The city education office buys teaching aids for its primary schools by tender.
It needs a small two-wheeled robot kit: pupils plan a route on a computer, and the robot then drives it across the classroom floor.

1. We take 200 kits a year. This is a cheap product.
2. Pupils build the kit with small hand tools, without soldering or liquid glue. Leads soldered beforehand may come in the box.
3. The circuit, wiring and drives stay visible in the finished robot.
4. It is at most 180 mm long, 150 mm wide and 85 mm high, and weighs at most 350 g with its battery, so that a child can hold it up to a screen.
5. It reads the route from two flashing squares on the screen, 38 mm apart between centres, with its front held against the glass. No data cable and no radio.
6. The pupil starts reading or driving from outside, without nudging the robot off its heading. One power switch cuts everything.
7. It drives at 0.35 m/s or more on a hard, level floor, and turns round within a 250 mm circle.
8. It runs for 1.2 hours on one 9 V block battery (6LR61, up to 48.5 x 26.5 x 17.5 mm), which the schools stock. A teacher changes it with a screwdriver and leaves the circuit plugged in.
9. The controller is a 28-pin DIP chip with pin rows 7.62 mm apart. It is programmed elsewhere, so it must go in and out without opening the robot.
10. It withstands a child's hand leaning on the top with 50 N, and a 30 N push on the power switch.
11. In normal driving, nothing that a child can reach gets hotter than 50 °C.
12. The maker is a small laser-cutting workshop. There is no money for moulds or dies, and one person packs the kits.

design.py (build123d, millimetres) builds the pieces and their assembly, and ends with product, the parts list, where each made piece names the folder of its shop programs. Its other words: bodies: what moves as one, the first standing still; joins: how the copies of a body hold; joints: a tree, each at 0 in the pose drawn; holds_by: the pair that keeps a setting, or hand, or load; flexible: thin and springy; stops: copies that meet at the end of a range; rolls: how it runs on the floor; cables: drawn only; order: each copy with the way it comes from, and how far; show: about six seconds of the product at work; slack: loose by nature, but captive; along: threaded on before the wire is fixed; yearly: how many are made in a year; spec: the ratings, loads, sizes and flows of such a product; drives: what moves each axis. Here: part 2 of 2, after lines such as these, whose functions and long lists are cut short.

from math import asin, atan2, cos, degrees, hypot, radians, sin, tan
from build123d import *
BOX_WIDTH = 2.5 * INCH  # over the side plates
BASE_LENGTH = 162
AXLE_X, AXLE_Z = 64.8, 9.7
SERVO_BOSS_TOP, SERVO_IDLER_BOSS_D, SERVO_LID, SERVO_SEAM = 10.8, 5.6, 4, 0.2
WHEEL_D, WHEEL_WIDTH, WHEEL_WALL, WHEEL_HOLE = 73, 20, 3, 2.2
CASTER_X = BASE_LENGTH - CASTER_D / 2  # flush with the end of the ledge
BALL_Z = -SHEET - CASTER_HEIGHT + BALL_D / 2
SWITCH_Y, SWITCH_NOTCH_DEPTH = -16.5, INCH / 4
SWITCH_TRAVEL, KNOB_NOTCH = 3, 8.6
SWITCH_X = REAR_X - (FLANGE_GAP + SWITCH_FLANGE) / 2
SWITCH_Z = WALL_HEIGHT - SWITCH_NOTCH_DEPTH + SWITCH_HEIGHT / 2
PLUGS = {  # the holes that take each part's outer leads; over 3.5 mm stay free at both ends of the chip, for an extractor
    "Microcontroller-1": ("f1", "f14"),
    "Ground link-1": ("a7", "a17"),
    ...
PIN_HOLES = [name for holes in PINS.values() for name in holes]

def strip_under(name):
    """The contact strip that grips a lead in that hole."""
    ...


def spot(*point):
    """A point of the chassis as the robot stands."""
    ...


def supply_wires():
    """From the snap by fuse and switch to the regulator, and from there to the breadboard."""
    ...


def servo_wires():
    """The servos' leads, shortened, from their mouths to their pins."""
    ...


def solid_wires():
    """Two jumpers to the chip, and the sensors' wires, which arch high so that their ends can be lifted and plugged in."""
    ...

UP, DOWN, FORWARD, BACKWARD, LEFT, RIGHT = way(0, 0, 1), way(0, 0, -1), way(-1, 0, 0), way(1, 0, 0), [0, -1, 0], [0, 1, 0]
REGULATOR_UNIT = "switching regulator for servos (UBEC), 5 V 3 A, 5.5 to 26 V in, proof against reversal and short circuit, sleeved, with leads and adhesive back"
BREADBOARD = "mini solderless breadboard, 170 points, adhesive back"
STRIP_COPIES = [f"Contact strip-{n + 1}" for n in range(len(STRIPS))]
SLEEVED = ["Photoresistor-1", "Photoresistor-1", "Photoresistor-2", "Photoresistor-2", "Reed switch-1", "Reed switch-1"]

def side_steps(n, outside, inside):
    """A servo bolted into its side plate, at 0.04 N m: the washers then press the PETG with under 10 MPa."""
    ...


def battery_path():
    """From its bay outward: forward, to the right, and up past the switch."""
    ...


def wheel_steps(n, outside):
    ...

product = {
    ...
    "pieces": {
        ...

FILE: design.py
        "Reed switch": {"bought": "reed switch in a moulded case 2.8 x 2.8 x 14, normally open", "finish": "light grey plastic", "grams": 0.3},
        "Sleeve": {"bought": "heat-shrink sleeve 1.6 mm, 2:1", "material": "LDPE", "finish": "black plastic", "grams": 0.01},
        "Breadboard": {"bought": BREADBOARD, "material": "ABS", "finish": "#f4f0d0 plastic", "grams": 8},
        "Contact strip": {"bought": BREADBOARD, "material": "phosphor bronze", "finish": "nickel", "grams": 0.15, "flexible": True},
        "Microcontroller": {"bought": "ATmega328P-PU microcontroller, DIP-28", "finish": "black plastic", "grams": 2.1},
        "Regulator": {"bought": REGULATOR_UNIT, "finish": "dark grey plastic", "grams": 5},
        "Diode": {"bought": "Schottky diode 1N5817, 20 V 1 A", "finish": "black plastic", "grams": 0.3},
        "Reservoir capacitor": {"bought": "electrolytic capacitor 470 uF 10 V, 6.3 x 11", "finish": "#20306a plastic", "grams": 0.6},
        "Decoupling capacitor": {"bought": "ceramic capacitor 100 nF 50 V", "finish": "#d9a520 plastic", "grams": 0.1},
        "Crystal": {"bought": "crystal 8 MHz, 3 x 8 can", "finish": "nickel", "grams": 0.2},
        "XTAL1 capacitor": {"bought": "ceramic capacitor 22 pF, 2.54 pitch", "finish": "#d9a520 plastic", "grams": 0.1},
        "XTAL2 capacitor": {"bought": "ceramic capacitor 22 pF, 5.08 pitch", "finish": "#d9a520 plastic", "grams": 0.1},
        "Reset resistor": {"bought": "resistor 10k 0.25 W", "finish": "#d2b48c plastic", "grams": 0.1},
        "Clock resistor": {"bought": "resistor 10k 0.25 W", "finish": "#d2b48c plastic", "grams": 0.1},
        "Data resistor": {"bought": "resistor 10k 0.25 W", "finish": "#d2b48c plastic", "grams": 0.1},
        "Fuse": {"bought": "fuse 1.6 A fast, TE5 case 8.5 x 8 x 4", "finish": "#8a3c2a plastic", "grams": 0.6},
        "LED": {"bought": "red 3 mm LED with built-in series resistor, 5 V 10 mA", "finish": "red plastic", "grams": 0.1},
        "Lead pin": {"bought": "crimp pin 0.5 mm for 26 AWG, with insulating sleeve", "material": "phosphor bronze", "finish": "black plastic", "grams": 0.05},
        "Ground link": {"bought": "preformed jumper wire 1 inch", "material": "copper", "finish": "black plastic", "grams": 0.1},
        "Supply link": {"bought": "preformed jumper wire 0.7 inch", "material": "copper", "finish": "red plastic", "grams": 0.1},
        "Bridge link": {"bought": "preformed jumper wire 0.3 inch", "material": "copper", "finish": "orange plastic", "grams": 0.05},
    },
    "bodies": {
        "chassis": ["Base plate-1"],
        "left wheel": ["Servo output-1", "Horn-1", "Wheel-1", "Axle screw-1"],
        "right wheel": ["Servo output-2", "Horn-2", "Wheel-2", "Axle screw-2"],
        "caster ball": ["Caster ball-1"],
        "knob": ["Switch knob-1"],
    },
    "joins": [
        ["Breadboard-1", "Base plate-1", "glue"],  # by its adhesive back
        ["Battery snap-1", "Battery-1", "press"],  # two sprung studs that pull off by hand
        ["Regulator-1", "Base plate-1", "glue"],  # by its adhesive back
        ["Fuse-1", "Base plate-1", "glue"],  # by double-sided tape
        ["Battery pad-1", "Top plate-1", "glue"],  # by its adhesive back
        ["Battery-1", "Base plate-1", "rests"],  # between rear standoff and retainer; the pad presses it down with about 3 N
        *[[part, strip_under(name), "clamp"] for part, holes in PLUGS.items() for name in holes],  # the chip's other pins are gripped alike
        *[[f"Lead pin-{n + 1}", strip_under(name), "clamp"] for n, name in enumerate(PIN_HOLES)],
        *[[f"Sleeve-{n + 1}", sensor, "press"] for n, sensor in enumerate(SLEEVED)],  # shrunk on over the soldered joint
    ],
    "joints": [
        {"name": "left wheel", "type": "hinge", "on": "chassis", "moves": "left wheel", "at": spot(AXLE_X, -BOX_WIDTH / 2 - SERVO_BOSS_TOP, AXLE_Z), "axis": LEFT},
        {"name": "right wheel", "type": "hinge", "on": "chassis", "moves": "right wheel", "at": spot(AXLE_X, BOX_WIDTH / 2 + SERVO_BOSS_TOP, AXLE_Z), "axis": LEFT},
        {"name": "caster", "type": "ball", "on": "chassis", "moves": "caster ball", "at": spot(CASTER_X, 0, BALL_Z), "axis": LEFT, "slack": True},
        {"name": "power", "type": "slide", "on": "chassis", "moves": "knob", "at": spot(SWITCH_X, SWITCH_Y, SWITCH_Z), "axis": RIGHT, "range": [0, SWITCH_TRAVEL],
         "holds_by": ["Switch knob-1", "Power switch-1"]},
    ],
    "stops": [{"joint": "power", "at": end, "between": ["Switch knob-1", "Power switch-1"]} for end in (0, SWITCH_TRAVEL)],
    # The class's catalogue figures, with a third of the stall torque as lasting; at 5 V a servo gives up to a sixth less than at 6 V
    "drives": [{"joint": joint, "by": [f"Servo case-{n}", f"Servo output-{n}"], "rated": 0.05, "peak": 0.15, "speed": 780, "brake": False}
               for n, joint in ((1, "left wheel"), (2, "right wheel"))],
    "rolls": {"along": [-1, 0, 0], "wheels": [["left wheel", "Wheel-1"], ["right wheel", "Wheel-2"], ["caster.turn", "Caster ball-1"]]},
    # 9 V rail: battery, 0.2 A running and 1 A with both servos stalled; red snap lead by the 1.6 A fuse to the switch's middle lug, from its right lug to the regulator;
    #   black snap lead to the regulator. These joints are soldered, and 9 V never reaches the breadboard.
    # 5 V servo rail: regulator, 3 A, to h15; 0.27 A running, 1.33 A with both servos stalled. It loses 0.15 W running and 0.7 W stalled, sleeved and under the closed top.
    #   Starts and reversals are ramped to 0.3 A a servo, which a half-used battery gives at 5.8 V; both servos reach their stall torque together only on a fresh one.
    # 4.7 V logic rail: from the servo rail through the diode to column 16, 7 mA, and 17 mA with the LED lit. To VCC by h16-i7, to AVCC by the supply link.
    #   At 8 MHz the chip runs down to 2.7 V, so the 470 uF reservoir carries it through a dip of the servo rail for 130 ms.
    # Ground: regulator to h17; column 17 to pin 22 by the ground link, to pin 8 by g17-j8.
    # Left servo, 0.65 A at stall, driver inside: red i15, brown i17, orange j4 (D2). Right servo: red j15, brown j17, orange j13 (D7).
    # Reed switch: green to b13 (D10, with the chip's pull-up), black to d7. LED, with its own resistor: from VCC at j7 to D4 at j6.
    # The power switch is the only stop: it cuts servos and controller together.
    "cables": supply_wires() + servo_wires() + solid_wires(),
    # The sensors' wires are soldered on at the bench and threaded through the grille with them; each lead pin is crimped to its wire,
    # and snap, fuse, switch and regulator come soldered together
    # To change the battery, undo the front top screw and the rear base screw: the top lifts off with the rear standoff and the pad.
    # The battery then lies free, slides forward from under the switch and lifts out; walls, switch and wires stay in place.
    "order": [
        {"put": ["Base plate-1"]},
        {"put": ["Caster housing-1", "Caster ball-1"], "from": DOWN, "travel": 20},
        {"put": ["Caster screw-1", "Caster screw-2"], "from": UP, "travel": 20},
        {"put": ["Caster nut-1", "Caster nut-2"], "from": DOWN, "travel": 25},
        {"put": ["Standoff-1"], "from": UP, "travel": 20},
        {"put": ["Base screw-1"], "from": DOWN, "travel": 20},
        {"group": "controller", "steps": [
            {"put": ["Breadboard-1", *STRIP_COPIES]},
            *[{"put": [part], "from": UP, "travel": 25} for part in PLUGS if part != "Microcontroller-1"]]},
        {"put": ["@controller"], "from": UP, "travel": 35},
        {"group": "left side", "steps": side_steps(1, LEFT, RIGHT)},
        {"group": "right side", "steps": side_steps(2, RIGHT, LEFT)},
        {"group": "grille", "steps": [
            {"put": ["Front grille-1"]},
            {"put": ["Photoresistor-1", "Photoresistor-2", "Reed switch-1"], "from": FORWARD, "travel": 15},
            {"put": [f"Sleeve-{n + 1}" for n in range(len(SLEEVED))], "from": BACKWARD, "travel": 10}]},
        {"group": "walls", "steps": [
            {"put": ["@left side"]},
            {"put": ["@grille"], "from": RIGHT, "travel": 25},
            {"put": ["Rear plate-1"], "from": RIGHT, "travel": 25},
            {"put": ["@right side"], "from": RIGHT, "travel": 30}]},
        {"put": ["@walls"], "from": UP, "travel": 40},
        {"put": ["Wall nut-1"], "from": LEFT, "travel": 15},
        {"put": ["Wall nut-2"], "from": RIGHT, "travel": 15},
        {"put": ["Wall screw-1", "Wall screw-2"], "from": DOWN, "travel": 20},
        {"put": ["Switch retainer-1"], "from": UP, "travel": 40},
        {"put": ["Regulator-1", "Fuse-1"], "from": UP, "travel": 40},
        {"put": ["Power switch-1", "Switch knob-1"], "from": UP, "travel": 20},
        {"put": [f"Lead pin-{n + 1}" for n in range(len(PIN_HOLES))], "from": UP, "travel": 30},
        {"group": "supply", "steps": [{"put": ["Battery-1"]}, {"put": ["Battery snap-1"], "from": LEFT, "travel": 10}]},
        {"put": ["@supply"], "path": battery_path()},
        {"group": "top", "steps": [
            {"put": ["Top plate-1"]},
            {"put": ["Battery pad-1", "Standoff-2"], "from": DOWN, "travel": 20},
            {"put": ["Top screw-2"], "from": UP, "travel": 20}]},
        {"put": ["@top"], "from": UP, "travel": 35},
        {"put": ["Top screw-1"], "from": UP, "travel": 20},
        {"put": ["Base screw-2"], "from": DOWN, "travel": 20},
        *wheel_steps(1, LEFT),
        *wheel_steps(2, RIGHT),
        {"put": ["Microcontroller-1"], "from": UP, "travel": 35},  # programmed elsewhere, and moved over through the access hole
    ],
    "show": [
        {"move": {"power": SWITCH_TRAVEL}, "seconds": 0.5},
        {"light": True, "seconds": 0.8},
        {"move": {"roll": 300}, "seconds": 1.6},
        {"move": {"roll": 120}, "seconds": 1.1},
        {"move": {"roll": 240}, "seconds": 0.8},
        {"move": {"roll": 0}, "seconds": 1.4},
    ],
    "spec": {"grams": 273, "size": [BASE_LENGTH, None, WHEEL_D], "volts": 9, "watts": 2.4, "run_hours": 1.2,
             "loads": [{"on": "Top plate-1", "newtons": 50, "way": [0, 0, -1]}, {"on": "Switch knob-1", "newtons": 30, "way": FORWARD}]},
}
